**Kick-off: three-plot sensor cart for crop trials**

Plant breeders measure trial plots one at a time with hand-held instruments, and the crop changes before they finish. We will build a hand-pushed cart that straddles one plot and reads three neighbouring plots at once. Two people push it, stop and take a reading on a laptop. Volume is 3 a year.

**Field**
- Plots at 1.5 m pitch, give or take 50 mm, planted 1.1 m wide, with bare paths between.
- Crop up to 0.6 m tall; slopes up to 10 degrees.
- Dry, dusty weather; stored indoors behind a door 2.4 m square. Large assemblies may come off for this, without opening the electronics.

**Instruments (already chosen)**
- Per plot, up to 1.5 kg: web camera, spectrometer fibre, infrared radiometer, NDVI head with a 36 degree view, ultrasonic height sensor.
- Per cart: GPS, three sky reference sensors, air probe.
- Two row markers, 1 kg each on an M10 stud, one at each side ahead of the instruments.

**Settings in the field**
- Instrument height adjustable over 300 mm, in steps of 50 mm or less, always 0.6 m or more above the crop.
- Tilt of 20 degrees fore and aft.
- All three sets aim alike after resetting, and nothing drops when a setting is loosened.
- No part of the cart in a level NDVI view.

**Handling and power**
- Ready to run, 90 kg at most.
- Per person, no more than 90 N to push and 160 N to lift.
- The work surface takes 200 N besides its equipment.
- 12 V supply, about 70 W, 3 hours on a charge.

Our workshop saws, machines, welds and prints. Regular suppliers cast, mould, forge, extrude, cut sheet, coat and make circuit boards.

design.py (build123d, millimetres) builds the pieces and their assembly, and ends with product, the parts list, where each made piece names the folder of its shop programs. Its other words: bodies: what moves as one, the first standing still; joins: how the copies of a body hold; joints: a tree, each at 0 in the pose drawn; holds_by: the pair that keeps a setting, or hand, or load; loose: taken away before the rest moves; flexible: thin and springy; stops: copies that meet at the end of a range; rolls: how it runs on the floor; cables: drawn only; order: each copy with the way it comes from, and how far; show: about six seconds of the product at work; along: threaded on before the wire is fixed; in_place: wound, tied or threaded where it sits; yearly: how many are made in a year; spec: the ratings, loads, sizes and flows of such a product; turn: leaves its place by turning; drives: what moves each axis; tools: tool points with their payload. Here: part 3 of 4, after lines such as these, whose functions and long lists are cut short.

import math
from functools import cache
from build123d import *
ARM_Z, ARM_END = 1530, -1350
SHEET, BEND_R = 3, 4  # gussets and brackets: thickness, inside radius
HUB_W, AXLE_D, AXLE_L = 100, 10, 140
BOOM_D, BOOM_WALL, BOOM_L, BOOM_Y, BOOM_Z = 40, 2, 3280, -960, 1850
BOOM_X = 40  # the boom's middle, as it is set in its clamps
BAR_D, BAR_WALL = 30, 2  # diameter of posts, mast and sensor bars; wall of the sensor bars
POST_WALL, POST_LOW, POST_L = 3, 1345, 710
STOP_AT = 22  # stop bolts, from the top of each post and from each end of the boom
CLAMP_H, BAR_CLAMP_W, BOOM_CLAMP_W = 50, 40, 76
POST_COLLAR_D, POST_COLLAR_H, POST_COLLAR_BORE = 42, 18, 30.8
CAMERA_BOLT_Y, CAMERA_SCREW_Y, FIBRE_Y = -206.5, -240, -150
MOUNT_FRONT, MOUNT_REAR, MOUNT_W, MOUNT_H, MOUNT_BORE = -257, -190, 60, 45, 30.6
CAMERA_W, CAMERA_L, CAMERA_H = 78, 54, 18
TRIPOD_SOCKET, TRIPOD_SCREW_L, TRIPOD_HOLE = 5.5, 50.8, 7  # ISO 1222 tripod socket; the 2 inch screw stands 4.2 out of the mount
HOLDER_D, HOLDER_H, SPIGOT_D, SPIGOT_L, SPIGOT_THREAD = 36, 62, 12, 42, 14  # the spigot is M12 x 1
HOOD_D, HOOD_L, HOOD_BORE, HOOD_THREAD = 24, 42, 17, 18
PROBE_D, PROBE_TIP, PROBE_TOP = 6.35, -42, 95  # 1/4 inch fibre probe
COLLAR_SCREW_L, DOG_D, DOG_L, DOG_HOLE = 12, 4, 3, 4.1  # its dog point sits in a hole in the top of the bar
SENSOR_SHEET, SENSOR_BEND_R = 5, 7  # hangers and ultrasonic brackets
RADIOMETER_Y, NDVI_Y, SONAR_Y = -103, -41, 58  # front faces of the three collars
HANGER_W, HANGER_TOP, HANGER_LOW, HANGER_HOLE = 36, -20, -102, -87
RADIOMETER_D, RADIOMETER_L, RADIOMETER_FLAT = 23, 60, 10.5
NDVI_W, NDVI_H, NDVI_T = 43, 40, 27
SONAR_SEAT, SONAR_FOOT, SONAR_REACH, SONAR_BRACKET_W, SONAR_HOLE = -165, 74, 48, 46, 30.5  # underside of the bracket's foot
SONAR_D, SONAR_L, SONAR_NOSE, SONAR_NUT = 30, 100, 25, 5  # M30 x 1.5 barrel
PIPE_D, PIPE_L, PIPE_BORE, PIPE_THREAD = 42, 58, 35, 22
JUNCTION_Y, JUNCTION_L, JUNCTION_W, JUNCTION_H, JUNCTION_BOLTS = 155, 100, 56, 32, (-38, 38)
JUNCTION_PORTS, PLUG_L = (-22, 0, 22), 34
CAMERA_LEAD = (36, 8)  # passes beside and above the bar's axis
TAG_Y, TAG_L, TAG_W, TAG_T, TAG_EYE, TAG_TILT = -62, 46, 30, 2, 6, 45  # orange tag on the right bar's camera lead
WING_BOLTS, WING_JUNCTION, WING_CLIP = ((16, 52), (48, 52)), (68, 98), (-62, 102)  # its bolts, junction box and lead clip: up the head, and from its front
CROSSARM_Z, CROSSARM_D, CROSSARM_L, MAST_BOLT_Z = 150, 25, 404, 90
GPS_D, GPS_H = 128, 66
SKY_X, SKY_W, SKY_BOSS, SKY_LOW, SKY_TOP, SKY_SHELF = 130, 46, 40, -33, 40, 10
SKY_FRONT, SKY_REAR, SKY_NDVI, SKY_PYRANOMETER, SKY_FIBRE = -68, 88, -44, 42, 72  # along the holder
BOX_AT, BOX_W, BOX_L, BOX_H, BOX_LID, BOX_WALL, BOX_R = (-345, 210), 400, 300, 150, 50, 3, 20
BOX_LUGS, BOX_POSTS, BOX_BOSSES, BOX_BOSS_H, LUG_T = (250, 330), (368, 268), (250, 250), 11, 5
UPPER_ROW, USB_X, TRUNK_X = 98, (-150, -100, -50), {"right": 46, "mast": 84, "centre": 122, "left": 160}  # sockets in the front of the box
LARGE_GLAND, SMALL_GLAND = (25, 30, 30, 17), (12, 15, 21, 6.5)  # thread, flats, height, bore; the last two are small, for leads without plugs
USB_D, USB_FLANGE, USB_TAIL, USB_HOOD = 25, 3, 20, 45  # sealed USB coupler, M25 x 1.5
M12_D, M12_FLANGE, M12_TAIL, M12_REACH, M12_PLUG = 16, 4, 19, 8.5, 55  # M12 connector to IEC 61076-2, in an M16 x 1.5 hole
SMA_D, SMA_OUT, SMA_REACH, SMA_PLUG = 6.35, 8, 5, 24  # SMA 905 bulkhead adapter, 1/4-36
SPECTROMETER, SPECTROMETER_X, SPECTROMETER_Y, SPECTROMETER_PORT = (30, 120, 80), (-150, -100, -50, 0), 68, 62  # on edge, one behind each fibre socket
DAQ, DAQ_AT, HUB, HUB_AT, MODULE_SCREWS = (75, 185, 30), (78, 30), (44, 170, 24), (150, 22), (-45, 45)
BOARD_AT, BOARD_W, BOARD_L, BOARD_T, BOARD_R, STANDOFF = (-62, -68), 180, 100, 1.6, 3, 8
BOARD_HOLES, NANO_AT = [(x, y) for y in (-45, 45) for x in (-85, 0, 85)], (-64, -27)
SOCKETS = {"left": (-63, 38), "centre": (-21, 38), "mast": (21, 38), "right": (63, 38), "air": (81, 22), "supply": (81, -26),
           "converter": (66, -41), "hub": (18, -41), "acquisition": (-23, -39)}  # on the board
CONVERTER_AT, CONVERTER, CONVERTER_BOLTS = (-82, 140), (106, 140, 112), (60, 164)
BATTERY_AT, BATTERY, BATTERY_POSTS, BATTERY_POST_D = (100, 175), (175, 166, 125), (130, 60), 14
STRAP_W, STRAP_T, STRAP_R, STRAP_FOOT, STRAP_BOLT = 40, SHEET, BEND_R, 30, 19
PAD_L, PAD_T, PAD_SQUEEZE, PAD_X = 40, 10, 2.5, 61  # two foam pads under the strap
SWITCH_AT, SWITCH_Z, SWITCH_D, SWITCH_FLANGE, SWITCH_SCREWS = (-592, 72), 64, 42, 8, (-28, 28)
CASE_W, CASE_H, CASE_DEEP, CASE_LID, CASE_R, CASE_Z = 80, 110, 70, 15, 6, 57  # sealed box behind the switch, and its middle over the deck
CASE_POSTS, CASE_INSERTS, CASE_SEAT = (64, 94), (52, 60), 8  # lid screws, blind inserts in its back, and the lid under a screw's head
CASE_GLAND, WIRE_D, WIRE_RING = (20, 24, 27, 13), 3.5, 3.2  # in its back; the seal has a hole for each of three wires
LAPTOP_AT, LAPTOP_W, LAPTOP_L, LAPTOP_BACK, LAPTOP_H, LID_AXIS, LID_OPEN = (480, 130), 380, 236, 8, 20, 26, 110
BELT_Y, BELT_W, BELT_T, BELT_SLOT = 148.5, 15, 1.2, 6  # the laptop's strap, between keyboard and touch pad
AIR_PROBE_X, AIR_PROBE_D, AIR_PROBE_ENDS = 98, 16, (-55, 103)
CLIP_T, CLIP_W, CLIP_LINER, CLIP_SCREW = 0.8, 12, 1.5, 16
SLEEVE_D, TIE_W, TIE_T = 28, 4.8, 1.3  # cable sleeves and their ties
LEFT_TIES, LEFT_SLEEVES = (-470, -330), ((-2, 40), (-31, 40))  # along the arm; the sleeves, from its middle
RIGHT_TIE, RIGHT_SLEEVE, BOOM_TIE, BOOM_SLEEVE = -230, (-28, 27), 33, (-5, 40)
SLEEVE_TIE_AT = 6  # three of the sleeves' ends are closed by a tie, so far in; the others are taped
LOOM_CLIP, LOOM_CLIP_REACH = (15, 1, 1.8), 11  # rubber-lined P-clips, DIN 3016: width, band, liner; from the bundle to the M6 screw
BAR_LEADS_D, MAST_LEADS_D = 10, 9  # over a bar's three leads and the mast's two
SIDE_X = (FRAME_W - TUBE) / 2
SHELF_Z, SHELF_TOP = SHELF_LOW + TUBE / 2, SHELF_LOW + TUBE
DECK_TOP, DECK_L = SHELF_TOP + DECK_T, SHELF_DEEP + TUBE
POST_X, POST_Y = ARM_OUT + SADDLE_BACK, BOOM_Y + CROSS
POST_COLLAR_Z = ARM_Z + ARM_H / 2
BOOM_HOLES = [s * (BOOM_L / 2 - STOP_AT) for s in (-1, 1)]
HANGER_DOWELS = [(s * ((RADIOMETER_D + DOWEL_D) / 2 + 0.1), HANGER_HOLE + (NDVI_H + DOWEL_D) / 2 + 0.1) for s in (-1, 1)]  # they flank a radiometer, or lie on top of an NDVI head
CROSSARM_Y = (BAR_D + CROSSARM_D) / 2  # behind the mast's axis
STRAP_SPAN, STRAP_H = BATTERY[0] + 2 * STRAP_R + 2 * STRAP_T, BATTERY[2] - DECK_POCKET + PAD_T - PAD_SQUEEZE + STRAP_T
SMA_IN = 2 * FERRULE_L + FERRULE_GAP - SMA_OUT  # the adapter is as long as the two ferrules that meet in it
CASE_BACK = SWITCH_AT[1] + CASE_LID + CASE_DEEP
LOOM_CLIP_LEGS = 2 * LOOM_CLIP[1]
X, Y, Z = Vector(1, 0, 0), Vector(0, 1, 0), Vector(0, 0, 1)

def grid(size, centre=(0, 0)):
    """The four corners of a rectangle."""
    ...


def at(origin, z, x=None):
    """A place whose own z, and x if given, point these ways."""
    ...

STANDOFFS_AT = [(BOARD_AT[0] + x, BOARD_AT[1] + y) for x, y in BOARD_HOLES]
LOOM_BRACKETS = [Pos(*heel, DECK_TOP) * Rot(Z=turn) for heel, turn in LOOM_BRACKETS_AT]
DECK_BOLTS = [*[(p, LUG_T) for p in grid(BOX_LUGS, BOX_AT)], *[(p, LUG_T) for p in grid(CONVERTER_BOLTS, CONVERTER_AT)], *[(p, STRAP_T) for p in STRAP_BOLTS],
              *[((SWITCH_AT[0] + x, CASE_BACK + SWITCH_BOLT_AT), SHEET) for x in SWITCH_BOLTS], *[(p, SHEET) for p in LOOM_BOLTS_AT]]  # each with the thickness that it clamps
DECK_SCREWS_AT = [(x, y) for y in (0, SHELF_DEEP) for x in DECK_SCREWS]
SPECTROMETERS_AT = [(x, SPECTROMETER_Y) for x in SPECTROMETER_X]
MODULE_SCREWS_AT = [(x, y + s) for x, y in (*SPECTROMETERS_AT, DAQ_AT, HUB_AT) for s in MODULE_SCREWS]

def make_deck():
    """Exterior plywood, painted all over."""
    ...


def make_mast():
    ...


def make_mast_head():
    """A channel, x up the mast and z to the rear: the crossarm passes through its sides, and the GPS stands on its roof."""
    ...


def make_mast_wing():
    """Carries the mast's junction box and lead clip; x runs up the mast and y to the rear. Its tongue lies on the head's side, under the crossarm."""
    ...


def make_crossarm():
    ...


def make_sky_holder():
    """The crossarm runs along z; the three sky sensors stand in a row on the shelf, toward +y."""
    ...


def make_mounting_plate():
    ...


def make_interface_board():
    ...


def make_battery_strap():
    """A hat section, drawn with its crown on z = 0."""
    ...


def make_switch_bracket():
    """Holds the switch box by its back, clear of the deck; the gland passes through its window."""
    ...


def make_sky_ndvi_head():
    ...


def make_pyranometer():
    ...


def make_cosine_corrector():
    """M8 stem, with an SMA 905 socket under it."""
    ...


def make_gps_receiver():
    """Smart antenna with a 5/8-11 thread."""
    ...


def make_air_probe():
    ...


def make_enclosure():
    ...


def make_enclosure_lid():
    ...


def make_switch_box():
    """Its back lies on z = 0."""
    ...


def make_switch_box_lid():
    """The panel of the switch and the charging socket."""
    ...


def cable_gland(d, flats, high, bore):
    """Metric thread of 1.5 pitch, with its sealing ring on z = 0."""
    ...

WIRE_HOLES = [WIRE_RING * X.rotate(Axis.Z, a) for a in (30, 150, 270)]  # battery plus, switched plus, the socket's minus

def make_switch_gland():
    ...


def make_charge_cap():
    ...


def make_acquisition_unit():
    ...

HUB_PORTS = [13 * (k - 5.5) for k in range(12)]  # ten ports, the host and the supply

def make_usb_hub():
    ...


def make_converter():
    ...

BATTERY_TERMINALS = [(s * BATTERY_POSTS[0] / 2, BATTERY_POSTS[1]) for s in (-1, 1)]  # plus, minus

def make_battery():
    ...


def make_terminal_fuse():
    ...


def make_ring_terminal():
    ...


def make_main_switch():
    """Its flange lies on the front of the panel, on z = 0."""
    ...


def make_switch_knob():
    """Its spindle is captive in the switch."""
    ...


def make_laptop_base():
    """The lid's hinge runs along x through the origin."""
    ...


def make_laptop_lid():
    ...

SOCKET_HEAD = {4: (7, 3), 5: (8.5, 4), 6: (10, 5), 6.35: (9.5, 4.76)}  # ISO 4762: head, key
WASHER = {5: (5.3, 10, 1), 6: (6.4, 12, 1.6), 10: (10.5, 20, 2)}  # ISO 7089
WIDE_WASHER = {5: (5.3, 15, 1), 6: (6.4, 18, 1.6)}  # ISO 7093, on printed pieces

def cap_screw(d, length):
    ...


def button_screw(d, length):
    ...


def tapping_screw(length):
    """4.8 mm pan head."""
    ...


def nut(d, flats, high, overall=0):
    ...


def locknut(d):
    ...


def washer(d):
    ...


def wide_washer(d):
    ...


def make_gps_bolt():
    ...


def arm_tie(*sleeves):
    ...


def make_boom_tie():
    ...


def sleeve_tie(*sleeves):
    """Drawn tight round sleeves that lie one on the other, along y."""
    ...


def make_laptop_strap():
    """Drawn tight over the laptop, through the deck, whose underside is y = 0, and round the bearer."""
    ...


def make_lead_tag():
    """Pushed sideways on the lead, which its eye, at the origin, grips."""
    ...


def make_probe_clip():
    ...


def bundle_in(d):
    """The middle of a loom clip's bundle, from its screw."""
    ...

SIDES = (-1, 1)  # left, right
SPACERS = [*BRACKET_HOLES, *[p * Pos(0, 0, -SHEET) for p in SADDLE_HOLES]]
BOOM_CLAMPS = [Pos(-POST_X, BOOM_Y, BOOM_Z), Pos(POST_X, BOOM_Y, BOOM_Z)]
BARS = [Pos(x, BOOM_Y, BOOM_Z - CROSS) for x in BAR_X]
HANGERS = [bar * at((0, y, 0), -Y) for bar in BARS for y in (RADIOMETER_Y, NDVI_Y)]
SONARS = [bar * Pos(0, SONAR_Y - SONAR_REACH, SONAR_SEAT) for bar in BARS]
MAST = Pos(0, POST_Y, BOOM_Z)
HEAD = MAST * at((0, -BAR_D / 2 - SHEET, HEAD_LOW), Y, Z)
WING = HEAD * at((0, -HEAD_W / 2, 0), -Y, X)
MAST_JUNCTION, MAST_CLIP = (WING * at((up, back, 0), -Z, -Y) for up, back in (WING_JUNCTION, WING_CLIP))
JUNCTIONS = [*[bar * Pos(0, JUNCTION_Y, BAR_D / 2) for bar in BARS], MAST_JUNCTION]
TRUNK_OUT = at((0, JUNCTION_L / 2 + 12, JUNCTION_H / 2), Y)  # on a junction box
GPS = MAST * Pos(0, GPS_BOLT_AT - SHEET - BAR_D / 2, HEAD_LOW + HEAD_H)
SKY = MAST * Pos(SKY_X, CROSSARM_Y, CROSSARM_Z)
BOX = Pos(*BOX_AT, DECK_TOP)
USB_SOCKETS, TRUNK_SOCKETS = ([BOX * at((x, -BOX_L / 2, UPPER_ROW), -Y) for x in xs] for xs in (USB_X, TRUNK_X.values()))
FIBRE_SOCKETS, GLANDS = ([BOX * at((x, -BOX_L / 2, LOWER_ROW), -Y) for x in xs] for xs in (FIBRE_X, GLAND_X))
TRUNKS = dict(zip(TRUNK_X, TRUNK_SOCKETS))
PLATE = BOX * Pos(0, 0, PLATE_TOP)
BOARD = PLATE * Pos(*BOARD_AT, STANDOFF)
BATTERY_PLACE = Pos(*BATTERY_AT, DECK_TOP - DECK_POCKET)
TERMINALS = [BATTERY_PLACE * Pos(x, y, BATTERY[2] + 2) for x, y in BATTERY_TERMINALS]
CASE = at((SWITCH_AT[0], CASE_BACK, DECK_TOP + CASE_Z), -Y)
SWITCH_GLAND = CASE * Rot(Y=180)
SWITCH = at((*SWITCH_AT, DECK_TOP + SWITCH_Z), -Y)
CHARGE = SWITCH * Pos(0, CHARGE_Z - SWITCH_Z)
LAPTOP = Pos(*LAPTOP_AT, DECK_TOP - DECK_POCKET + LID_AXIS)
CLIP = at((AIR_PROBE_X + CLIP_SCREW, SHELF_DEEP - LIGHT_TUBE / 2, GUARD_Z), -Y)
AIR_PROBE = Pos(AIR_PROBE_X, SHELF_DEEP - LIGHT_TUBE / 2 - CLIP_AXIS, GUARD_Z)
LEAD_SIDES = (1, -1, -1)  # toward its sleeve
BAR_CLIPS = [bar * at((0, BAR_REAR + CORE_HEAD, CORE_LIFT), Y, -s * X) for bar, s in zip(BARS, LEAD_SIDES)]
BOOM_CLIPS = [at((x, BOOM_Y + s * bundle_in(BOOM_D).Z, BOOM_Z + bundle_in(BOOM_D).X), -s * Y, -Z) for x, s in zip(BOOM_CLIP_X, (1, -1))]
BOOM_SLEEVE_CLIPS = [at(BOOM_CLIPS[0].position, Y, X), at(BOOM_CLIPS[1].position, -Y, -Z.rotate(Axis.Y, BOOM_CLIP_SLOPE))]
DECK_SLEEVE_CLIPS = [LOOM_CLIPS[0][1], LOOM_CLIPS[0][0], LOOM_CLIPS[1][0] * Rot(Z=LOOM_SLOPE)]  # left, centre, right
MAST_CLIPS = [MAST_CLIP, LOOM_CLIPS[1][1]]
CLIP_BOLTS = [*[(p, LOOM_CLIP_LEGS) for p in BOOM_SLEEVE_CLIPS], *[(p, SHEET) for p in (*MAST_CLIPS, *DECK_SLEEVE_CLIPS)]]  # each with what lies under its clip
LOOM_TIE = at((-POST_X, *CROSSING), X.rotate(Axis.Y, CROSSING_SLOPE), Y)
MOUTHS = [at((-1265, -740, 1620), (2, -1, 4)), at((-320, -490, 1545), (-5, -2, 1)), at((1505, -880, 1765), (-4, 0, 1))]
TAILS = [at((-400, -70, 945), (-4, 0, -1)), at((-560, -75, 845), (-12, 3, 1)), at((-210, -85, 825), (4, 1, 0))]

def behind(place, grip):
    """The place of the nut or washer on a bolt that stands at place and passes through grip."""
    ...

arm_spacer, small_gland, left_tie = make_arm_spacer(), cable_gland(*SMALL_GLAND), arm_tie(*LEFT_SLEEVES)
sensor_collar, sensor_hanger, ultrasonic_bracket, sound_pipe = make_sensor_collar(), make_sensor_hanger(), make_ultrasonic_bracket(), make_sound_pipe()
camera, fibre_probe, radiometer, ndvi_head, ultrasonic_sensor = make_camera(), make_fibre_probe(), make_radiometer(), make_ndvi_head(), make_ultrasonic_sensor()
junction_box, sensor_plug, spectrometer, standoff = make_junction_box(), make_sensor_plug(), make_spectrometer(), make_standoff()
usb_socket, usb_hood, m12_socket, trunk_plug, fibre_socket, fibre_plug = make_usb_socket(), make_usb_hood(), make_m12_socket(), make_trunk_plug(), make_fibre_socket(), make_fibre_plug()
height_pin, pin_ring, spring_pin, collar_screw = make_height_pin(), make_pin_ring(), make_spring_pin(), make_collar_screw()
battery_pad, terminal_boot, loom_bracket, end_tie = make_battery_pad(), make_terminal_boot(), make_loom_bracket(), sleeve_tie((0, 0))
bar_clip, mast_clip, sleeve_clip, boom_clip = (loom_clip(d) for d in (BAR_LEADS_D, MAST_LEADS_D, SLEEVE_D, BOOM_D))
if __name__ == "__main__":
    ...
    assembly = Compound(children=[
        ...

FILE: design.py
        *[p * at((x, y, 0), -Z) * spring_pin for p in HANGERS for x, y in HANGER_DOWELS],  # Sensor pin
        *[p * at((0, y, HANGER_HOLE), Y) * button_screw(6, 12) for p in BARS for y in (RADIOMETER_Y, NDVI_Y)],  # Sensor screw
        *[p * Pos(0, RADIOMETER_Y - SENSOR_SHEET, HANGER_HOLE) * radiometer for p in BARS],  # Radiometer
        *[p * Pos(0, NDVI_Y - SENSOR_SHEET, HANGER_HOLE) * ndvi_head for p in BARS],  # NDVI head
        *[p * at((0, SONAR_REACH, 0), Z, Y) * ultrasonic_bracket for p in SONARS],  # Ultrasonic bracket
        *[p * ultrasonic_sensor for p in SONARS],  # Ultrasonic sensor
        *[p * Pos(0, 0, z) * nut(SONAR_D, 36, SONAR_NUT) for p in SONARS for z in (SENSOR_SHEET, -SONAR_NUT)],  # Barrel nut
        *[p * Pos(0, 0, -SONAR_NUT) * sound_pipe for p in SONARS],  # Sound pipe
        *[p * junction_box for p in JUNCTIONS],  # Junction box
        *[p * Pos(0, y, 12) * cap_screw(4, 25) for p in JUNCTIONS for y in JUNCTION_BOLTS],  # Junction bolt
        *[p * Pos(0, y, JUNCTION_H) * sensor_plug for p in JUNCTIONS for y in JUNCTION_PORTS],  # Sensor plug
        *[p * bar_clip for p in BAR_CLIPS],  # Bar clip
        *[p * Pos(0, 0, LOOM_CLIP_LEGS) * button_screw(6, 12) for p in BAR_CLIPS],  # Bar clip screw
        BARS[2] * at((-CAMERA_LEAD[0], TAG_Y, CAMERA_LEAD[1]), -Y) * Rot(Z=TAG_TILT) * make_lead_tag(),  # Lead tag-1

        MAST * make_mast(),  # Mast-1
        HEAD * make_mast_head(),  # Mast head-1
        WING * make_mast_wing(),  # Mast wing-1
        *[WING * Pos(*p, SHEET) * button_screw(5, 16) for p in WING_BOLTS],  # Mast wing bolt
        *[behind(WING * Pos(*p), SHEET) * locknut(5) for p in WING_BOLTS],  # Mast wing nut
        *[behind(MAST_JUNCTION * Pos(0, y), SHEET) * locknut(4) for y in JUNCTION_BOLTS],  # Junction nut
        MAST * at((0, -BAR_D / 2 - SHEET, MAST_BOLT_Z), -Y) * button_screw(5, 40),  # Mast bolt-1
        MAST * at((0, -BAR_D / 2 - SHEET, CROSSARM_Z), -Y) * cap_screw(5, 65),  # Crossarm bolt-1
        MAST * at((0, BAR_D / 2, MAST_BOLT_Z), Y) * locknut(5),  # Mast nut-1
        MAST * at((0, BAR_D / 2 + CROSSARM_D, CROSSARM_Z), Y) * locknut(5),  # Mast nut-2
        SKY * at((0, SKY_BOSS / 2 + WIDE_WASHER[5][2], 0), Y) * locknut(5),  # Mast nut-3
        MAST * at((0, CROSSARM_Y, CROSSARM_Z), X, -Z) * make_crossarm(),  # Crossarm-1
        GPS * make_gps_receiver(),  # GPS receiver-1
        behind(GPS, SHEET) * make_gps_bolt(),  # GPS bolt-1
        SKY * at((0, 0, 0), X, Y) * make_sky_holder(),  # Sky holder-1
        *[SKY * at((0, s * SKY_BOSS / 2, 0), s * Y) * wide_washer(5) for s in SIDES],  # Holder washer
        SKY * at((0, -SKY_BOSS / 2 - WIDE_WASHER[5][2], 0), -Y) * button_screw(5, 50),  # Sky bolt-1
        SKY * Pos(0, SKY_NDVI, SKY_TOP) * make_sky_ndvi_head(),  # Sky NDVI head-1
        SKY * Pos(0, SKY_PYRANOMETER, SKY_TOP) * make_pyranometer(),  # Pyranometer-1
        *[behind(SKY * Pos(0, y, SKY_TOP), SKY_SHELF) * wide_washer(6) for y in (SKY_NDVI, SKY_PYRANOMETER)],  # Sky washer
        *[behind(SKY * Pos(0, y, SKY_TOP), SKY_SHELF + WIDE_WASHER[6][2]) * button_screw(6, 20) for y in (SKY_NDVI, SKY_PYRANOMETER)],  # Sky screw
        SKY * Pos(0, SKY_FIBRE, SKY_TOP) * make_cosine_corrector(),  # Cosine corrector-1
        behind(SKY * Pos(0, SKY_FIBRE, SKY_TOP), SKY_SHELF) * nut(8, 13, 4),  # Corrector nut-1

        Pos(0, 0, SHELF_TOP) * make_deck(),  # Deck-1
        *[Pos(x, y, DECK_TOP) * tapping_screw(22) for x, y in DECK_SCREWS_AT],  # Deck screw
        *[Pos(*p, DECK_TOP + t) * button_screw(5, 25) for p, t in DECK_BOLTS],  # Deck bolt
        *[at((*p, SHELF_TOP), -Z) * washer(5) for p, _ in DECK_BOLTS],  # Deck washer
        *[at((*p, SHELF_TOP - WASHER[5][2]), -Z) * locknut(5) for p, _ in DECK_BOLTS],  # Deck nut
        BOX * make_enclosure(),  # Enclosure-1
        BOX * Pos(0, 0, BOX_H) * make_enclosure_lid(),  # Enclosure lid-1
        *[BOX * Pos(x, y, BOX_H + 10) * cap_screw(5, 20) for x, y in grid(BOX_POSTS)],  # Lid screw
        GLANDS[0] * cable_gland(*LARGE_GLAND),  # Cable gland-1
        behind(GLANDS[0], BOX_WALL) * nut(LARGE_GLAND[0], 32, 6),  # Gland nut-1
        *[p * small_gland for p in GLANDS[1:]],  # Small gland
        *[behind(p, BOX_WALL) * nut(SMALL_GLAND[0], 17, 5) for p in GLANDS[1:]],  # Small gland nut
        *[p * usb_socket for p in USB_SOCKETS],  # Camera socket

        *[behind(p, BOX_WALL) * nut(USB_D, 32, 6) for p in USB_SOCKETS],  # Camera socket nut
        *[p * Pos(0, 0, USB_FLANGE) * usb_hood for p in USB_SOCKETS],  # Plug hood
        *[TRUNKS[name] * m12_socket for name in ("right", "centre", "left")],  # Trunk socket
        TRUNKS["mast"] * m12_socket,  # Mast socket-1
        *[behind(p, BOX_WALL) * nut(M12_D, 19, 3) for p in TRUNK_SOCKETS],  # Trunk socket nut
        *[TRUNKS[name] * Pos(0, 0, M12_FLANGE) * trunk_plug for name in ("right", "centre", "left")],  # Trunk plug
        TRUNKS["mast"] * Pos(0, 0, M12_FLANGE) * trunk_plug,  # Mast plug-1
        *[p * fibre_socket for p in FIBRE_SOCKETS],  # Fibre socket
        *[behind(p, BOX_WALL) * nut(SMA_D, 9.5, 2.5) for p in FIBRE_SOCKETS],  # Fibre socket nut
        *[behind(p, SMA_IN) * fibre_plug for p in FIBRE_SOCKETS],  # Fibre plug
        *[p * Pos(0, 0, SMA_OUT) * fibre_plug for p in FIBRE_SOCKETS],  # Fibre plug
        BOX * Pos(0, 0, BOX_BOSS_H) * make_mounting_plate(),  # Mounting plate-1
        *[PLATE * Pos(*p) * button_screw(4, 10) for p in grid(BOX_BOSSES)],  # Plate screw
        *[PLATE * Pos(*p) * spectrometer for p in SPECTROMETERS_AT],  # Spectrometer
        PLATE * Pos(*DAQ_AT) * make_acquisition_unit(),  # Acquisition unit-1
        PLATE * Pos(*HUB_AT) * make_usb_hub(),  # USB hub-1
        *[behind(PLATE * Pos(*p), SHEET) * button_screw(4, 10) for p in MODULE_SCREWS_AT],  # Module screw
        *[PLATE * Pos(*p) * standoff for p in STANDOFFS_AT],  # Standoff
        BOARD * make_interface_board(),  # Interface board-1
        *[BOARD * Pos(*p, BOARD_T) * button_screw(3, 6) for p in BOARD_HOLES],  # Board screw
        Pos(*CONVERTER_AT, DECK_TOP) * make_converter(),  # Converter-1
        BATTERY_PLACE * make_battery(),  # Battery-1
        at((*BATTERY_AT, DECK_TOP + STRAP_H), -Z) * make_battery_strap(),  # Battery strap-1
        *[Pos(BATTERY_AT[0] + s * PAD_X, BATTERY_AT[1], DECK_TOP + STRAP_H - STRAP_T) * battery_pad for s in SIDES],  # Battery pad
        TERMINALS[0] * make_terminal_fuse(),  # Terminal fuse-1
        TERMINALS[1] * make_ring_terminal(),  # Ring terminal-1
        *[p * Pos(0, 0, 1) * button_screw(5, 10) for p in TERMINALS],  # Terminal screw
        *[BATTERY_PLACE * Pos(x, y, BATTERY[2]) * terminal_boot for x, y in BATTERY_TERMINALS],  # Terminal boot
        at((SWITCH_AT[0], CASE_BACK, DECK_TOP), Z, -Y) * make_switch_bracket(),  # Switch bracket-1
        CASE * make_switch_box(),  # Switch box-1
        *[behind(CASE * Pos(*p), SHEET) * button_screw(4, 10) for p in grid(CASE_INSERTS)],  # Switch box screw
        SWITCH_GLAND * make_switch_gland(),  # Switch gland-1
        behind(SWITCH_GLAND, BOX_WALL) * nut(CASE_GLAND[0], 26, 6),  # Switch gland nut-1
        CASE * Pos(0, 0, CASE_DEEP) * make_switch_box_lid(),  # Switch box lid-1
        *[CASE * Pos(*p, CASE_DEEP + CASE_SEAT) * cap_screw(4, 16) for p in grid(CASE_POSTS)],  # Switch lid screw
        SWITCH * make_main_switch(),  # Main switch-1
        SWITCH * make_switch_knob(),  # Switch knob-1
        *[SWITCH * Pos(x, 0, SWITCH_FLANGE) * button_screw(4, 20) for x in SWITCH_SCREWS],  # Switch screw
        *[behind(SWITCH * Pos(x, 0), BOX_WALL) * locknut(4) for x in SWITCH_SCREWS],  # Switch nut
        CHARGE * m12_socket,  # Charge socket-1
        behind(CHARGE, BOX_WALL) * nut(M12_D, 19, 3),  # Charge socket nut-1
        CHARGE * Pos(0, 0, M12_FLANGE) * make_charge_cap(),  # Charge cap-1
        LAPTOP * make_laptop_base(),  # Laptop base-1
        LAPTOP * Rot(X=LID_OPEN) * make_laptop_lid(),  # Laptop lid-1
        at((LAPTOP_AT[0], LAPTOP_AT[1] + BELT_Y, SHELF_TOP), -Y) * make_laptop_strap(),  # Laptop strap-1
        CLIP * make_probe_clip(),  # Probe clip-1
        CLIP * Pos(0, 0, 2 * CLIP_T) * tapping_screw(13),  # Clip screw-1
        AIR_PROBE * make_air_probe(),  # Air probe-1
        *[at((-SIDE_X, y, ARM_Z), -Y) * left_tie for y in LEFT_TIES],  # Left tie
        at((SIDE_X, RIGHT_TIE, ARM_Z), -Y) * arm_tie(RIGHT_SLEEVE),  # Right tie-1
        BOOM_CLAMPS[1] * at((BOOM_TIE, 0, 0), X) * make_boom_tie(),  # Boom tie-1
        LOOM_TIE * sleeve_tie((0, -SLEEVE_D / 2), (0, SLEEVE_D / 2)),  # Loom tie-1
        *[p * Pos(0, 0, SLEEVE_TIE_AT) * end_tie for p in (*MOUTHS[:2], TAILS[0])],  # Sleeve tie
        *[p * loom_bracket for p in LOOM_BRACKETS],  # Loom bracket
        *[p * boom_clip for p in BOOM_CLIPS],  # Boom clip
        *[p * sleeve_clip for p in (*BOOM_SLEEVE_CLIPS, *DECK_SLEEVE_CLIPS)],  # Sleeve clip
        *[p * mast_clip for p in MAST_CLIPS],  # Mast clip
        *[p * Pos(0, 0, LOOM_CLIP_LEGS) * button_screw(6, 16) for p, _ in CLIP_BOLTS],  # Clip bolt
        *[behind(p, under) * locknut(6) for p, under in CLIP_BOLTS],  # Clip nut
    ])


# ---------------------------------------------------------------- Cables

def carried(way):
    """Each entry of a way with its body; a body's name carries the entries that follow it."""
    body = "frame"
    for entry in way:
        if isinstance(entry, str):
            body = entry
        else:
            yield body, entry


def stations(*corners):
    """A cable drawn smoothly inside a chain of corners."""
    chain = [(body, Vector(c)) for body, c in carried(corners)]
    legs = [(a[0], a[1], b[1]) for a, b in zip(chain, chain[1:])]
    ends = [(body, a, b - a) for body, a, b in legs[:1]], [(chain[-1][0], b, b - a) for _, a, b in legs[-1:]]
    return ends[0] + [(body, (a + b) / 2, b - a) for body, a, b in legs[1:-1]] + ends[1]


def draped(*way):
    """A cable that is held along the z of each place in its way, and hangs through the points between them."""
    chain = [(body, e.position, Plane(e).z_dir) if isinstance(e, Location) else (body, Vector(e), None) for body, e in carried(way)]
    for n, (body, p, heading) in enumerate(chain):
        if heading is None:  # along the circle through its neighbours
            before, after = p - chain[n - 1][1], chain[n + 1][1] - p
            chain[n] = body, p, (before / before.length ** 2 + after / after.length ** 2).normalized()
    return chain


def cable(d, way, finish="black rubber"):
    return {"d": d, "finish": finish, "through": [[body, [round(v, 1) for v in p], [round(v, 3) for v in t.normalized()]] for body, p, t in way]}


def in_lane(loom, lane):
    """The way of a lead that runs with a loom, a little off its middle."""
    way, side = [], Y
    for body, p, heading in loom:
        side = heading.cross(side.cross(heading)).normalized()
        way += [body, at(p, heading, side) * Pos(*lane)]
    return way


def through(place, length, lane=(0, 0)):
    """Where a lead enters and leaves what grips it round a place's z."""
    return [place * Pos(*lane, s * length / 2) for s in SIDES]


def in_clip(clip, d, heading, lane=(0, 0)):
    return through(clip * at(bundle_in(d), heading * Y), LOOM_CLIP[0], lane)


def in_gland(gland, high, lane=(0, 0)):
    """Inward, from its dome to the end of its thread."""
    return [behind(gland * Pos(*lane), s) for s in (-high, 10)]


def on(place, *points):
    return [place.position + Vector(p) for p in points]


def along(place, *distances):
    """Corners on a place's own z."""
    return [(place * Pos(0, 0, s)).position for s in distances]


def through_gland(k):
    """Corners that lead straight in through a gland."""
    return along(GLANDS[k], 75, 5, -40)


def board_socket(name, dx=0):
    return BOARD * at((SOCKETS[name][0] + dx, SOCKETS[name][1], BOARD_T + 6), -Z)


def to_socket(name, dx=0):
    return along(board_socket(name, dx), -62, 0)


def hub_port(k):
    return PLATE * at((HUB_AT[0], HUB_AT[1] + HUB_PORTS[k], HUB[2] + 8), -Z)


def to_hub(k):
    return along(hub_port(k), -73 - 4 * k, 0)


def sleeve(k, *way):
    """From a sleeve's mouth to its tail."""
    return draped("boom", MOUTHS[k], MOUTHS[k] * Pos(0, 0, 2 * SLEEVE_TIE_AT), *way, behind(TAILS[k], -2 * SLEEVE_TIE_AT), behind(TAILS[k], 0))


BAR_BODIES = ("left bar", "centre bar", "right bar")
ON_LEFT_ARM = [[at((x - SIDE_X, y, ARM_Z + z), Y) for y in LEFT_TIES] for x, z in LEFT_SLEEVES]
SLEEVES = (
    sleeve(0, (-1170, -790, 1785), (-1090, -860, 1950), (-975, -930, 2020), *through(LOOM_TIE, TIE_W, (0, SLEEVE_D / 2)), (-717, -938, 1903),
           *in_clip(BOOM_SLEEVE_CLIPS[0], SLEEVE_D, 1), (-725, -915, 1590), "frame", (-720, -775, 1515), (-740, -590, 1575), *ON_LEFT_ARM[0],
           (-740, -155, 1675), (-675, 10, 1755), (-680, 180, 1620), (-715, 150, 1255), (-670, 175, 965),
           *in_clip(DECK_SLEEVE_CLIPS[0], SLEEVE_D, -1), (-625, -45, 905), (-540, -85, 920)),
    sleeve(1, (-450, -615, 1635), (-475, -855, 1690), (-530, -980, 1785), *in_clip(BOOM_SLEEVE_CLIPS[1], SLEEVE_D, -1), (-720, -985, 1895), *through(behind(LOOM_TIE, 0), TIE_W, (0, SLEEVE_D / 2)),
           (-869, -935, 1974), (-900, -877, 1983), (-903, -800, 1958), (-894, -758, 1910), "frame", (-866, -737, 1697), (-832, -661, 1597), *ON_LEFT_ARM[1],
           (-785, -160, 1675), (-765, 25, 1740), (-730, 130, 1560), (-745, 175, 1210), (-695, 195, 965), *in_clip(DECK_SLEEVE_CLIPS[1], SLEEVE_D, -1), (-634, -34, 844)),
    sleeve(2, (1330, -955, 1810), (1190, -1010, 1820), (1005, -990, 1885), BOOM_CLAMPS[1] * at((BOOM_TIE, *BOOM_SLEEVE), -X),
           (754, -935, 1891), (720, -874, 1877), (721, -817, 1848), (740, -771, 1799), "frame", (729, -734, 1617), (706, -676, 1532), (713, -428, 1514),
           at((SIDE_X + RIGHT_SLEEVE[0], RIGHT_TIE, ARM_Z + RIGHT_SLEEVE[1]), Y),
           (670, -60, 1400), (525, -30, 1255), (350, -50, 1065), (135, -30, 940), *in_clip(DECK_SLEEVE_CLIPS[2], SLEEVE_D, -1)))
MAST_LOOM = draped("boom", *in_clip(MAST_CLIPS[0], MAST_LEADS_D, 1), (-65, -775, 1730), "frame", (-115, -530, 1305), (-135, -305, 880), (-180, -80, 860),
                   *in_clip(MAST_CLIPS[1], MAST_LEADS_D, 1))
BAR_FIBRES, MAST_FIBRE, BAR_CAMERAS = (0, 1, 2), 3, (1, 0, 2)  # which socket each goes to
FIBRE_END, USB_END, TRUNK_END = SMA_OUT + SMA_PLUG, USB_FLANGE + USB_HOOD, M12_FLANGE + M12_PLUG - M12_REACH
LANES, CLIP_LANES, MAST_LANES = ((-4.5, 2.5), (-1.5, -4.5), (3, 1.5)), ((3.3, -1.1), (0, -3), (0, 2)), ((0, 3), (0, -1.5))  # fibre, USB and trunk lead, side by side
# From each probe to its bar's clip
FIBRE_LOOPS = ([(-1445, -1060, 1990), (-1450, -895, 1965), (-1440, -760, 1905)],
               [(55, -1060, 1990), (65, -915, 1980), (60, -830, 1955), (40, -750, 1895)],
               [(1685, -1105, 2000), (1780, -1080, 1985), (1800, -1065, 1885), (1740, -1050, 1835), (1665, -1000, 1855), (1680, -915, 1930),
                (1855, -895, 1910), (1915, -955, 1745), (1785, -935, 1685), (1720, -930, 1750), (1700, -885, 1905), (1650, -775, 1935)])
# Fibre, USB and trunk lead: a loose service loop from each bar's clip to its sleeve, which pays out to either stop at any tilt.
# The centre one takes a turn behind its sensors
TO_SLEEVES = (([(-1450, -525, 1600), (-1395, -525, 1525), (-1305, -685, 1515)],
               [(-1385, -535, 1630), (-1375, -555, 1560), (-1335, -680, 1560)],
               [(-1425, -535, 1650), (-1390, -555, 1560), (-1340, -665, 1560)]),
              ([(70, -680, 1620), (75, -790, 1515), (0, -915, 1670), (-10, -680, 1800), (-190, -350, 1700), (-220, -380, 1575)],
               [(65, -715, 1585), (40, -820, 1555), (5, -855, 1690), (-10, -650, 1780), (-175, -395, 1665), (-215, -425, 1570)],
               [(55, -695, 1625), (50, -815, 1570), (10, -855, 1705), (0, -650, 1780), (-170, -385, 1680), (-225, -420, 1570)]),
              ([(1820, -630, 1665), (1890, -665, 1685), (1875, -820, 1715), (1740, -875, 1710)],
               [(1660, -700, 1715), (1765, -645, 1680), (1860, -740, 1700), (1760, -850, 1700)],
               [(1700, -665, 1705), (1795, -640, 1685), (1865, -715, 1690), (1720, -860, 1700)]))
# The same three, from the sleeve to their plugs
TO_PLUGS = (([(-285, -95, 885), (-335, -130, 775), (-475, -70, 775)], [(-330, -60, 905), (-400, -75, 810), (-440, -30, 835)], [(-290, -65, 905), (-210, -65, 815), (-185, -40, 825)]),
            ([(-505, -75, 830), (-460, -20, 810)], [(-515, -70, 825), (-495, -50, 820)], [(-420, -125, 825), (-260, -110, 800), (-230, -40, 835)]),
            ([(-340, -80, 810)], [(-315, -120, 800), (-390, -35, 825)], [(-265, -95, 815), (-300, -60, 845)]))
CAMERA_LOOP, TRUNK_LOOP = [(50, 105, 17), (27, 201, 59), (19, 220, 38)], [(-8, 263, 32), (1, 282, 59), (20, 257, 81), (25, 231, 62)]  # on a bar whose clip is at +x


def bar_cables(k):
    """Three sensor leads to the junction box; then the fibre, the camera's lead and the trunk lead, through the bar's clip and the sleeve, to their plugs on the box."""
    bar, body, s = BARS[k], BAR_BODIES[k], LEAD_SIDES[k]
    sensors = ((RADIOMETER_Y - SENSOR_SHEET - RADIOMETER_FLAT, HANGER_HOLE + RADIOMETER_L / 2 + 8), (NDVI_Y - SENSOR_SHEET - NDVI_T / 2, HANGER_HOLE + NDVI_H / 2 + 6),
               (SONAR_Y - SONAR_REACH, SONAR_SEAT + SONAR_L - SONAR_NOSE + 10))
    plug_top, side, leads = BAR_D / 2 + JUNCTION_H + PLUG_L, -1 if k == 2 else 1, []  # the centre bar's sensor leads keep away from the mast
    for n, ((y, z), port) in enumerate(zip(sensors, JUNCTION_PORTS)):
        x, turn = side * (34 + 5 * n), min(z + 26, -26)
        leads.append(cable(4, stations(body, *on(bar, (0, y, z), (0, y, turn), (x + 8 * side, y + 6, turn), (x, y + 60, turn + 8), (x + 8 * side, JUNCTION_Y + port, turn + 12),
                                                 (x + 12 * side, JUNCTION_Y + port, plug_top + 35), (0, JUNCTION_Y + port, plug_top + 35), (0, JUNCTION_Y + port, plug_top)))))
    camera_loop, trunk_loop = (on(bar, *[(s * x, y, z) for x, y, z in loop]) for loop in (CAMERA_LOOP, TRUNK_LOOP))
    starts = ([bar * Pos(0, FIBRE_Y, PROBE_TOP), *FIBRE_LOOPS[k]],
              [bar * at((s * 20, CAMERA_SCREW_Y + 17, -(MOUNT_H + CAMERA_H) / 2), Y), *[bar * at((s * CAMERA_LEAD[0], y, CAMERA_LEAD[1]), Y) for y in (TAG_Y - 30, TAG_Y, TAG_Y + 30)], *camera_loop],
              [JUNCTIONS[k] * TRUNK_OUT, *trunk_loop])
    plugs = (behind(FIBRE_SOCKETS[BAR_FIBRES[k]], -FIBRE_END), behind(USB_SOCKETS[BAR_CAMERAS[k]], -USB_END), behind(TRUNKS[body.split()[0]], -TRUNK_END))
    for n, (d, (x, y)) in enumerate(zip((3, 4, 6), CLIP_LANES)):
        leads.append(cable(d, draped(body, *starts[n], *in_clip(BAR_CLIPS[k], BAR_LEADS_D, -s, (x, s * y)), *TO_SLEEVES[k][n], *in_lane(SLEEVES[k], LANES[n]), *TO_PLUGS[k][n], plugs[n])))
    return [cable(SLEEVE_D, SLEEVES[k]), *leads]


def mast_cables():
    """Pyranometer, sky NDVI head and GPS each have a plug on the mast's junction box; its one round trunk lead and the sky fibre hang side by side between two clips."""
    ports = [behind(MAST_JUNCTION * Pos(0, y), -JUNCTION_H - PLUG_L) for y in JUNCTION_PORTS]
    return [cable(3, draped("boom", SKY * at((0, SKY_PYRANOMETER + 12, SKY_TOP + 8), Y), (111, -822, 2044), (83, -820, 2033), ports[0])),
            cable(3, draped("boom", SKY * at((0, SKY_NDVI + NDVI_H / 2, SKY_TOP + 10), Y), (100, -870, 2040), (65, -845, 1995), ports[1])),
            cable(3, draped("boom", GPS * at((0, GPS_D / 2 + 14, 20), Y), (30, -780, 2050), (85, -810, 1975), ports[2])),
            cable(3, draped("boom", SKY * at((0, SKY_FIBRE, SKY_TOP - 28), -Z), (108, -822, 1959), at((53, -822, 1937), -X), (-1, -822, 1916), *in_lane(MAST_LOOM, MAST_LANES[0]),
                            (40, -50, 880), (75, -110, 835), (0, -190, 770), (-260, -155, 770), (-345, -55, 795), behind(FIBRE_SOCKETS[MAST_FIBRE], -FIBRE_END))),
            cable(6, draped("boom", MAST_JUNCTION * TRUNK_OUT, *in_lane(MAST_LOOM, MAST_LANES[1]),
                            (0, -25, 879), (4, -79, 874), (-65, -85, 826), (-167, -64, 806), (-225, -31, 824), behind(TRUNKS["mast"], -TRUNK_END)))]


def box_cables():
    """From the back of each socket: a fibre to its spectrometer, a USB lead to the hub, eight wires to the board."""
    ports = [on(PLATE, *[(x, y - SPECTROMETER[1] / 2 - s, SPECTROMETER_PORT) for s in (40, 10)]) for x, y in SPECTROMETERS_AT]
    return [*[cable(3, stations(*along(p, -SMA_IN - SMA_PLUG, -SMA_IN - SMA_PLUG - 30), *port)) for p, port in zip(FIBRE_SOCKETS, ports)],
            *[cable(4, stations(*along(p, -USB_TAIL, -USB_TAIL - 45), *on(BOX, (x + 30, -80 - 6 * k, 170 - 7 * k)), *to_hub(2 - k))) for k, (p, x) in enumerate(zip(USB_SOCKETS, USB_X))],
            *[cable(5, stations(*along(p, -M12_TAIL, -M12_TAIL - 45), *on(BOX, (x - 15 * k, -80 + 12 * k, UPPER_ROW + 14 * k)), *to_socket(name, 8 * (k == 0))), "grey plastic")
              for k, (p, (name, x)) in enumerate(zip(TRUNK_SOCKETS, TRUNK_X.items()))]]


def supply_wires():
    """Fuse to switch, switch to board, board to battery; then the charging socket's plus, inside the switch box, and its minus."""
    fuse, minus = TERMINALS[0] * at((0, 44, 8), Y), [TERMINALS[1] * at((x, 22, 3.5), Y) for x in (-WIRE_D / 2, WIRE_D / 2)]
    studs, tails = [SWITCH * Pos(x, 0, -44) for x in (-10, 10)], [CHARGE * Pos(x, 0, -M12_TAIL) for x in (-2, 2)]
    seal, gland = [in_gland(SWITCH_GLAND, CASE_GLAND[2], (h.X, h.Y)) for h in WIRE_HOLES], [in_gland(GLANDS[0], LARGE_GLAND[2], lane) for lane in LANES]
    return [cable(WIRE_D, draped(fuse, (15, 355, 840), (-70, 405, 765), (-205, 410, 760), (-480, 410, 755), (-595, 340, 785), *seal[0], studs[0]), "red rubber"),
            cable(WIRE_D, draped(*[behind(p, 0) for p in (studs[1], *seal[1][::-1])], (-615, 245, 790), (-685, 200, 760), (-650, 60, 755), (-590, 10, 755), (-360, -35, 765),
                                 *gland[0], (-305, 100, 810), (-320, 110, 800), board_socket("supply", -2.5)), "red rubber"),
            cable(WIRE_D, draped(minus[0], (235, 315, 895), (245, 150, 775), (150, 55, 755), (10, -25, 760), (-145, -45, 765), (-275, -30, 790),
                                 *gland[1], (-295, 115, 830), (-315, 125, 825), board_socket("supply", 2.5))),
            cable(WIRE_D, draped(studs[0] * at((0, -4, 4), -Y), tails[0]), "red rubber"),
            cable(WIRE_D, draped(minus[1], (180, 335, 830), (110, 405, 765), (-25, 420, 755), (-490, 420, 755), (-585, 345, 760), *seal[2], (-590, 106, 773), tails[1]))]


def shelf_cables():
    probe, laptop, converter = AIR_PROBE * at((0, 0, AIR_PROBE_ENDS[0]), -Z), LAPTOP.position + Vector(-LAPTOP_W / 2, 0, -16), Vector(*CONVERTER_AT, DECK_TOP + 50)
    mouth = Vector(0, CONVERTER[1] / 2 + 10, 0)
    return [
        cable(6, stations(converter - mouth, converter - mouth - 70 * Y, *through_gland(2), *on(BOX, (100, -90, 65), (45, -110, 120)), *to_socket("converter"))),
        cable(4, stations(converter + mouth, converter + mouth + 70 * Y, (60, 320, 755), (245, 320, 755), laptop + Vector(-45, 70, 0), laptop + 70 * Y)),
        cable(4, draped(at(laptop + 30 * Y, -X), (230, 130, 755), (165, 35, 755), (10, -30, 750), (-145, -50, 755), (-265, -25, 790),
                        *in_gland(GLANDS[0], LARGE_GLAND[2], LANES[2]), (-275, 150, 815), (-240, 240, 855), hub_port(10))),
        cable(4, draped(probe, (50, 385, 855), (-10, 255, 890), (-10, 85, 905), (-85, 5, 895), (-165, -40, 850), (-225, -15, 810),
                        *in_gland(GLANDS[1], SMALL_GLAND[2]), (-255, 120, 815), (-315, 160, 815), board_socket("air"))),
        *[cable(4, stations(*on(PLATE, (x, y + 30, SPECTROMETER[2] + 8), (x, y + 30, 150 - 8 * k)), *to_hub(8 - k))) for k, (x, y) in enumerate(SPECTROMETERS_AT)],
        cable(4, stations(*on(PLATE, (DAQ_AT[0], DAQ_AT[1] + 78, DAQ[2] + 9), (DAQ_AT[0], DAQ_AT[1] + 78, 100)), *to_hub(9))),
        cable(4, stations(*on(BOARD, (NANO_AT[0] - 23, NANO_AT[1], 6), (-127, NANO_AT[1], 6), (-127, NANO_AT[1], 140)), *on(BOX, (0, -60, 160)), *to_hub(3))),
        cable(3, stations(*to_socket("hub")[::-1], *on(BOX, (60, 60, 120)), *to_hub(11)), "red rubber"),
        cable(1, stations(*to_socket("acquisition")[::-1], *on(PLATE, (DAQ_AT[0], DAQ_AT[1] - 70, 75), (DAQ_AT[0], DAQ_AT[1] - 70, DAQ[2] + 9))), "grey plastic")]


# ---------------------------------------------------------------- Product

def copies(name, count, k=0):
    """The names of the k-th set of count copies."""
    return [f"{name}-{k * count + n + 1}" for n in range(count)]


def put(names, way, travel):
    return {"put": [names] if isinstance(names, str) else names, "from": [round(v, 4) for v in Vector(way)], "travel": travel}


def each(name, places, travel, sign=1):
    """One step a copy, along the z of its place."""
    return [put(f"{name}-{n + 1}", sign * Plane(p).z_dir, travel) for n, p in enumerate(places)]


def sideways(name, travel):
    """A left and a right copy, each from its own side."""
    return [put(f"{name}-1", -X, travel), put(f"{name}-2", X, travel)]


def group(name, first, *steps):
    return {"group": name, "steps": [{"put": [first] if isinstance(first, str) else first}, *steps]}


def made(name, material, finish, folder=None, **more):
    return {name: {"folder": folder or name.lower().replace(" ", "_"), "material": material, "finish": finish, **more}}


def thread(male, d, pitch, start, end):
    start, end = ([0, 0, p] if isinstance(p, (int, float)) else list(p) for p in (start, end))
    return {"male": male, "d": d, "pitch": pitch, "from": start, "to": end}


def unit(bought, material, finish, grams, *threads):
    return {"bought": bought, "material": material, "finish": finish, "grams": grams, **({"threads": list(threads)} if threads else {})}


BAR_SET = {"Bar clamp": 1, "Pitch screw": 1, "Bar screw": 1, "Bar pin": 1, "Sensor bar": 1, "Bar core": 1, "Camera mount": 1, "Mount washer": 2, "Mount bolt": 1, "Mount nut": 1, "Camera": 1, "Tripod washer": 1, "Tripod screw": 1,
           "Fibre holder": 1, "Fibre hood": 1, "Fibre probe": 1, "Probe screw": 1, "Sensor collar": 3, "Collar screw": 3, "Hanger screw": 6, "Sensor hanger": 2, "Sensor pin": 4, "Sensor screw": 2,
           "Radiometer": 1, "NDVI head": 1, "Ultrasonic bracket": 1, "Ultrasonic sensor": 1, "Barrel nut": 2, "Sound pipe": 1, "Junction box": 1, "Junction bolt": 2, "Sensor plug": 3,
           "Bar clip": 1, "Bar clip screw": 1}
BOOM_SET = {"Boom": 1, "Boom tie": 1, "Boom cap": 2, "End bolt": 2, "End nut": 2, "Boom clamp": 2, "Boom screw": 4, "Height screw": 2, "Mast": 1, "Mast head": 1, "Mast bolt": 1, "Crossarm bolt": 1, "Mast nut": 3, "Crossarm": 1,
            "GPS receiver": 1, "GPS bolt": 1, "Sky holder": 1, "Sky bolt": 1, "Sky NDVI head": 1, "Pyranometer": 1, "Holder washer": 2, "Sky washer": 2, "Sky screw": 2, "Cosine corrector": 1, "Corrector nut": 1,
            "Mast wing": 1, "Mast wing bolt": 2, "Mast wing nut": 2, "Junction nut": 2, "Mast clip": 1, "Boom clip": 2, "Sleeve clip": 2, "Clip bolt": 3, "Clip nut": 3, "Loom tie": 1, "Sleeve tie": 2}
MAST_SET = {name: copies(name, BAR_SET[name], 3) for name in ("Bar clamp", "Pitch screw", "Bar screw", "Bar pin", "Junction box", "Junction bolt", "Sensor plug")}  # as on a bar
WHEEL_BODIES = ("front left wheel", "front right wheel", "rear left wheel", "rear right wheel")
POSTS, PIN_BODIES = ("Black post-1", "Bright post-1"), ("left pin", "right pin")
TIES = (("Left tie-1", "Arm-1"), ("Left tie-2", "Arm-1"), ("Right tie-1", "Arm-2"), ("Boom tie-1", "Boom clamp-2"))
ARM_SPACERS = [[f"Arm spacer-{n + 1}" for n, p in enumerate(SPACERS) if s * p.position.X > 0] for s in SIDES]


def clip_steps(clip, n, drop=0):
    """A clip is closed round its leads and bolted up with the n-th clip bolt; on the deck, the nut comes down behind the bracket."""
    way, name = Plane(CLIP_BOLTS[n - 1][0]).z_dir, f"Clip nut-{n}"
    return [put(clip, way, 20), put(f"Clip bolt-{n}", way, 30), {"put": [name], "path": [list(-15 * way), [0, 0, drop]]} if drop else put(name, -way, 15)]


def bar_steps(k):
    """A sensor bar, built on the bench."""
    c = {name: copies(name, count, k) for name, count in BAR_SET.items()}
    heads = [group(f"head {k + 1}.{n + 1}", c["Sensor collar"][n], put(c["Sensor hanger"][n], -Y, 20), put(c["Hanger screw"][2 * n:2 * n + 2], -Y, 20),
                   put(c["Sensor pin"][2 * n:2 * n + 2], -Y, 20), put(c[sensor], -Y, 20), put(c["Sensor screw"][n], Y, 30)) for n, sensor in enumerate(("Radiometer", "NDVI head"))]
    sonar = group(f"head {k + 1}.3", c["Sensor collar"][2], put(c["Ultrasonic bracket"], -Y, 20), put(c["Hanger screw"][4:], -Y, 20), put(c["Ultrasonic sensor"], -Z, 100),
                  put(c["Barrel nut"][0], Z, 90), put(c["Barrel nut"][1], -Z, 30), put(c["Sound pipe"], -Z, 30))
    return [*heads, sonar, group(
        BAR_BODIES[k], c["Sensor bar"], put(c["Bar clamp"], Y, 260), put(c["Bar pin"], X, 25), put(c["Bar screw"], X, 40), put(c["Pitch screw"], Y, 40),
        put(f"@head {k + 1}.3", Y, 250), put(f"@head {k + 1}.2", -Y, 260), put(f"@head {k + 1}.1", -Y, 180), put(c["Collar screw"], Z, 20),
        put(c["Fibre holder"], Z, 50), put(c["Fibre hood"], -Z, 20), put(c["Fibre probe"], Z, 130), put(c["Probe screw"], X, 20),
        put(c["Camera mount"], -Y, 40), put(c["Mount washer"][0], -X, 10), put(c["Mount washer"][1], X, 10), put(c["Mount bolt"], X, 80), put(c["Mount nut"], -X, 15),
        put(c["Camera"], -Z, 20), put(c["Tripod washer"], Z, 10), put(c["Tripod screw"], Z, 60),
        put(c["Bar core"], Y, 125), put(c["Junction box"], Z, 20), put(c["Junction bolt"], Z, 55), put(c["Sensor plug"], Z, 15))]


def wheel_set(k):
    return [f"Wheel-{k + 1}", f"Tyre-{k + 1}", *copies("Hub balls", 2, k)]


STEEL, TURNING_STEEL, ALUMINIUM, SHEET_ALUMINIUM = "mild steel S235", "free-cutting steel 11SMnPb30", "aluminium 6061-T6", "aluminium 5052-H32"
BLACK, ANODISED, BRIGHT = "black paint", "#222326 anodised aluminium", "aluminium"
WHEEL = "bicycle front wheel 26 x 1.75, 36 spokes, 100 mm cup-and-cone ball bearing hub, solid M10 x 1 axle, with tyre"
ENCLOSURE = "polycarbonate enclosure 400 x 300 x 200, IP66, with feet, brass inserts, gasketed lid, and holes cut to order"
SWITCH_BOX = "polycarbonate enclosure 110 x 80 x 85, IP66, black, with blind brass inserts, gasketed lid, and holes cut to order"
GLAND = "cable gland M{} x 1.5 with {} seal and locknut, nylon"
DETENT_PIN = "ball detent pin dia. 6, 50 grip, with pull ring, stainless"
M12_SOCKETS = {"Trunk socket": "circular connector M12 A, 8 pins, panel, front mount, 30 V, 2 A", "Mast socket": "circular connector M12 A, 12 pins, panel, front mount, 30 V, 1.5 A",
               "Charge socket": "circular connector M12 T, 4 pins, panel, front mount, 63 V, 12 A"}
SONAR = "ultrasonic distance sensor M30 x 1.5, 0.1 to 4.3 m, 12 V 0.7 W, analogue output, with two nuts"
ISOLATOR = "rotary battery isolator switch 12 V 50 A, panel mount, sealed IP66"
COMPUTER = "laptop 15.6 inch, 19 V 45 W, with torque hinges"
MODULE_THREADS = [thread(False, 4, 0.7, (0, y, 0), (0, y, 8)) for y in MODULE_SCREWS]
SIDE_THREAD = thread(False, 6, 1, 0, (0, -9, 0))
STANDARD = {
    "ISO4762 M4x16": ["Switch lid screw"], "ISO4762 M4x25": ["Junction bolt"], "ISO4762 M5x20": ["Lid screw"], "ISO4762 M5x40": ["Stop bolt"], "ISO4762 M5x50": ["Collar bolt", "End bolt"],
    "ISO4762 M6x30": ["Boom screw", "Height screw", "Pitch screw", "Bar screw", "Saddle screw"], "ISO4762 M5x65": ["Crossarm bolt"], "ISO4762 M5x70": ["Mount bolt"],
    "ISO7380 M3x6": ["Board screw"], "ISO7380 M4x10": ["Plate screw", "Module screw", "Switch box screw"], "ISO7380 M4x20": ["Switch screw"], "ISO7380 M4x12": ["Hanger screw"], "ISO7380 M5x10": ["Terminal screw"],
    "ISO7380 M5x16": ["Mast wing bolt"], "ISO7380 M5x25": ["Deck bolt"], "ISO7380 M5x40": ["Mast bolt"], "ISO7380 M5x50": ["Sky bolt"],
    "ISO7380 M6x12": ["Sensor screw", "Bar clip screw"], "ISO7380 M6x16": ["Clip bolt"], "ISO7380 M6x20": ["Sky screw"], "ISO7380 M6x40": ["Bracket bolt", "Saddle bolt"], "ISO4026 M5x16": ["Probe screw"],
    "ISO10511 M4": ["Switch nut", "Junction nut"], "ISO7040 M5": ["Collar nut", "Stop nut", "End nut", "Mount nut", "Mast nut", "Mast wing nut", "Deck nut"], "ISO7040 M6": ["Bracket nut", "Clip nut"],
    "ISO10511 M10x1": ["Axle nut"], "ISO4035 M8": ["Corrector nut"], "ISO7089 M5": ["Deck washer"], "ISO7089 M6": ["Bracket washer"], "ISO7089 M10": ["Axle washer"],
    "TAPPING 4.8x22": ["Deck screw"], "TAPPING 4.8x13": ["Clip screw"]}

# TIG welds of the arms' spacers and MIG welds of the frame, which is powder coated afterwards
WELDS = [*[(spacer, f"Arm-{n}") for n, spacers in enumerate(ARM_SPACERS, 1) for spacer in spacers],
         *[(f"Shelf rail-{r}", f"{other}-{n}") for r in (1, 2) for n in (1, 2) for other in ("Shelf side", "Side tie")],
         *[pair for n in (1, 2) for pair in (
             (f"Front upright-{n}", "Shelf rail-1"), (f"Front upright-{n}", f"Shelf side-{n}"), (f"Rear upright-{n}", "Shelf rail-2"), (f"Rear upright-{n}", f"Shelf side-{n}"),
             (f"Side tie-{n + 2}", f"Front upright-{n}"), (f"Side tie-{n + 2}", f"Rear upright-{n}"), ("Crossbar-1", f"Front upright-{n}"), ("Guard rail-1", f"Rear upright-{n}"),
             (f"Corner gusset-{n}", "Crossbar-1"), (f"Corner gusset-{n}", f"Front upright-{n}"), (f"Handle-{n}", f"Rear upright-{n}"),
             (f"Arm-{n}", f"Front upright-{n}"), (f"Strut-{n}", f"Front upright-{n}"), (f"Strut-{n}", f"Arm-{n}"),
             (f"Leg gusset-{n}", f"Shelf side-{n}"), (f"Leg gusset-{n}", f"Front upright-{n}"), (f"Leg gusset-{n}", f"Front blade-{3 * n - 2}"),
             (f"Leg gusset-{n + 2}", f"Shelf side-{n}"), (f"Leg gusset-{n + 2}", f"Rear upright-{n}"), (f"Leg gusset-{n + 2}", f"Rear blade-{3 * n - 2}"))],
         *[pair for n, over in enumerate(("Shelf side-1", "Side tie-1", "Side tie-2", "Shelf side-2"), 1) for pair in (
             (f"Front blade-{n}", over), (f"Front blade-{n}", "Shelf rail-1"), (f"Rear blade-{n}", over), (f"Rear blade-{n}", "Shelf rail-2"),
             (f"Axle plate-{n}", f"Front blade-{n}"), (f"Axle plate-{n + 4}", f"Rear blade-{n}"), (f"Fork tie-{n}", f"Front blade-{n}"), (f"Fork tie-{n}", f"Rear blade-{n}"))]]

# Settings, from the places as drawn
BAR_TILT = 30  # a slack clamp would turn all round; the leads allow this much
BOOM_DOWN = POST_COLLAR_Z + POST_COLLAR_H + CLAMP_H / 2 - BOOM_Z
BOOM_UP = POST_LOW + POST_L - STOP_AT - SOCKET_HEAD[5][0] / 2 - CLAMP_H / 2 - BOOM_Z
LID_SHUT = 0.5 - LID_OPEN  # on the strap
AT_END, OUTSIDE_POST, INSIDE_POST = BOOM_HOLES[1] - (SOCKET_HEAD[5][0] + BAR_CLAMP_W) / 2, POST_X + (BOOM_CLAMP_W + BAR_CLAMP_W) / 2, POST_X - (BOOM_CLAMP_W + BAR_CLAMP_W) / 2
BAR_STOPS = (((BOOM_X - AT_END, "End bolt-1"), (-OUTSIDE_POST, "Boom clamp-1")), ((BAR_CLAMP_W, "Bar clamp-4"), (INSIDE_POST, "Boom clamp-2")), ((OUTSIDE_POST, "Boom clamp-2"), (BOOM_X + AT_END, "End bolt-2")))

product = {
    "name": "Three-plot crop phenotyping cart",
    "yearly": 3,
    "pieces": {
        **{k: v for name in ("Shelf rail", "Shelf side", "Side tie", "Front upright", "Rear upright", "Crossbar", "Corner gusset", "Guard rail", "Handle", "Arm", "Strut", "Front blade",
                             "Rear blade", "Axle plate", "Fork tie", "Leg gusset", "Arm bracket", "Arm spacer", "Clamp plate", "Loom bracket") for k, v in made(name, STEEL, BLACK).items()},
        **{k: v for name in ("Boom clamp", "Bar clamp", "Post saddle", "Post collar", "Sensor bar", "Mast", "Crossarm") for k, v in made(name, ALUMINIUM, ANODISED).items()},
        **{k: v for name in ("Sensor hanger", "Ultrasonic bracket", "Mounting plate", "Battery strap") for k, v in made(name, SHEET_ALUMINIUM, BRIGHT).items()},
        **made("Boom", ALUMINIUM, BLACK), **made("Black post", ALUMINIUM, ANODISED, "post"), **made("Bright post", ALUMINIUM, BRIGHT, "post"), **made("Sensor collar", ALUMINIUM, BRIGHT),
        **{k: v for name in ("Mast head", "Mast wing", "Switch bracket") for k, v in made(name, SHEET_ALUMINIUM, BLACK).items()},
        **made("Fibre holder", ALUMINIUM, "#5a9be0 anodised aluminium", threads=[thread(True, SPIGOT_D, 1, -SPIGOT_L, SPIGOT_THREAD - SPIGOT_L)]),
        **made("Fibre hood", ALUMINIUM, "#a9c8ee anodised aluminium", threads=[thread(False, SPIGOT_D, 1, 0, -HOOD_THREAD)]),
        **made("Bar core", TURNING_STEEL, "zinc steel"), **made("Sound pipe", "acetal (POM)", "black plastic", threads=[thread(False, SONAR_D, 1.5, 0, -PIPE_THREAD)]),
        **made("Camera mount", "ASA", "black plastic"), **made("Sky holder", "ASA", "black plastic"),
        **made("Deck", "plywood", "#b4b4b8 paint"), **made("Interface board", "FR4", "green plastic"),

        "Wheel axle": unit(WHEEL, "steel", "blackened steel", 115, thread(True, AXLE_D, 1, HUB_W / 2, AXLE_L / 2), thread(True, AXLE_D, 1, -HUB_W / 2, -AXLE_L / 2)),
        "Hub balls": unit(WHEEL, "steel", "chrome", 5), "Wheel": unit(WHEEL, "aluminium", BRIGHT, 950), "Tyre": unit(WHEEL, "rubber", "black rubber", 880),
        "Camera": unit("USB web camera 1080p, 5 V 1 W, with 1/4-20 tripod thread in a brass insert, on an active USB 2.0 extension", "ABS", "#2a2d33 plastic", 90, thread(False, 6.35, 1.27, 0, -TRIPOD_SOCKET)),
        "Tripod screw": unit("socket cap screw 1/4-20 x 2", "stainless steel", "stainless steel", 15, thread(True, 6.35, 1.27, 25.4 - TRIPOD_SCREW_L, -TRIPOD_SCREW_L)),
        "Tripod washer": unit("EPDM-backed sealing washer 6.4 x 18", "stainless steel", "stainless steel", 2),
        "Collar screw": unit("set screw M6 x 12 with dog point, ISO 4028", "stainless steel", "stainless steel", 1.7, thread(True, 6, 1, 0, COLLAR_SCREW_L - DOG_L)),
        **{name: {**unit("slotted spring pin ISO 8752 3 x 20, stainless", "stainless spring steel 301", "stainless steel", 0.66), "flexible": True} for name in ("Bar pin", "Sensor pin")},
        "Height pin": unit(DETENT_PIN, "stainless steel 304", "stainless steel", 14.8), "Pin ring": unit(DETENT_PIN, "stainless steel 304", "stainless steel", 1),
        "Fibre probe": unit("optical fibre probe, 1/4 inch ferrule, SMA 905 lead", "stainless steel", "stainless steel", 35),
        "Radiometer": unit("infrared radiometer 8 to 14 um, 23 x 60, passive thermopile", "aluminium", BRIGHT, 60, SIDE_THREAD),
        "NDVI head": unit("two-band NDVI sensor, 36 degree field stop, SDI-12, 12 V 0.05 W", "ABS", "#b9bcc0 plastic", 47, SIDE_THREAD),
        "Sky NDVI head": unit("two-band NDVI sensor, hemispherical, SDI-12, 12 V 0.05 W", "ABS", "#2a2d33 plastic", 47, thread(False, 6, 1, 0, 9)),
        "Pyranometer": unit("silicon pyranometer 24 x 26, passive", "aluminium", BLACK, 28, thread(False, 6, 1, 0, 9)),
        "Cosine corrector": unit("cosine corrector for SMA 905 fibre, M8 stem", "aluminium", BLACK, 15, thread(True, 8, 1.25, 0, -18)),
        "Ultrasonic sensor": unit(SONAR, "stainless steel", "stainless steel", 290, thread(True, SONAR_D, 1.5, -SONAR_NOSE, SONAR_L - SONAR_NOSE)),
        "Barrel nut": unit("thin sensor nut M30 x 1.5", "stainless steel", "stainless steel", 16, thread(False, SONAR_D, 1.5, 0, SONAR_NUT)),
        "Junction box": unit("M12 sensor distribution box, 3 ports, potted, with trunk lead", "PA6", "black plastic", 150,
                             *[thread(False, 12, 1, (0, y, JUNCTION_H), (0, y, JUNCTION_H - 9)) for y in JUNCTION_PORTS]),
        "Sensor plug": unit("M12 A-coded moulded plug, 5 pins", "PA6", "black plastic", 12, thread(True, 12, 1, 0, -8)),
        "GPS receiver": unit("GPS smart antenna, RS-232, 12 V 3 W, 5/8-11 mount", "ASA", "#8d9398 plastic", 550, thread(False, 15.875, 2.309, 0, 20)),
        "GPS bolt": unit("hexagon bolt 5/8-11 x 3/4", "stainless steel", "stainless steel", 65, thread(True, 15.875, 2.309, 0, -19)),
        "Air probe": unit("air temperature and humidity probe 16 x 158, shielded, 12 V 0.05 W", "PC", "white plastic", 40),
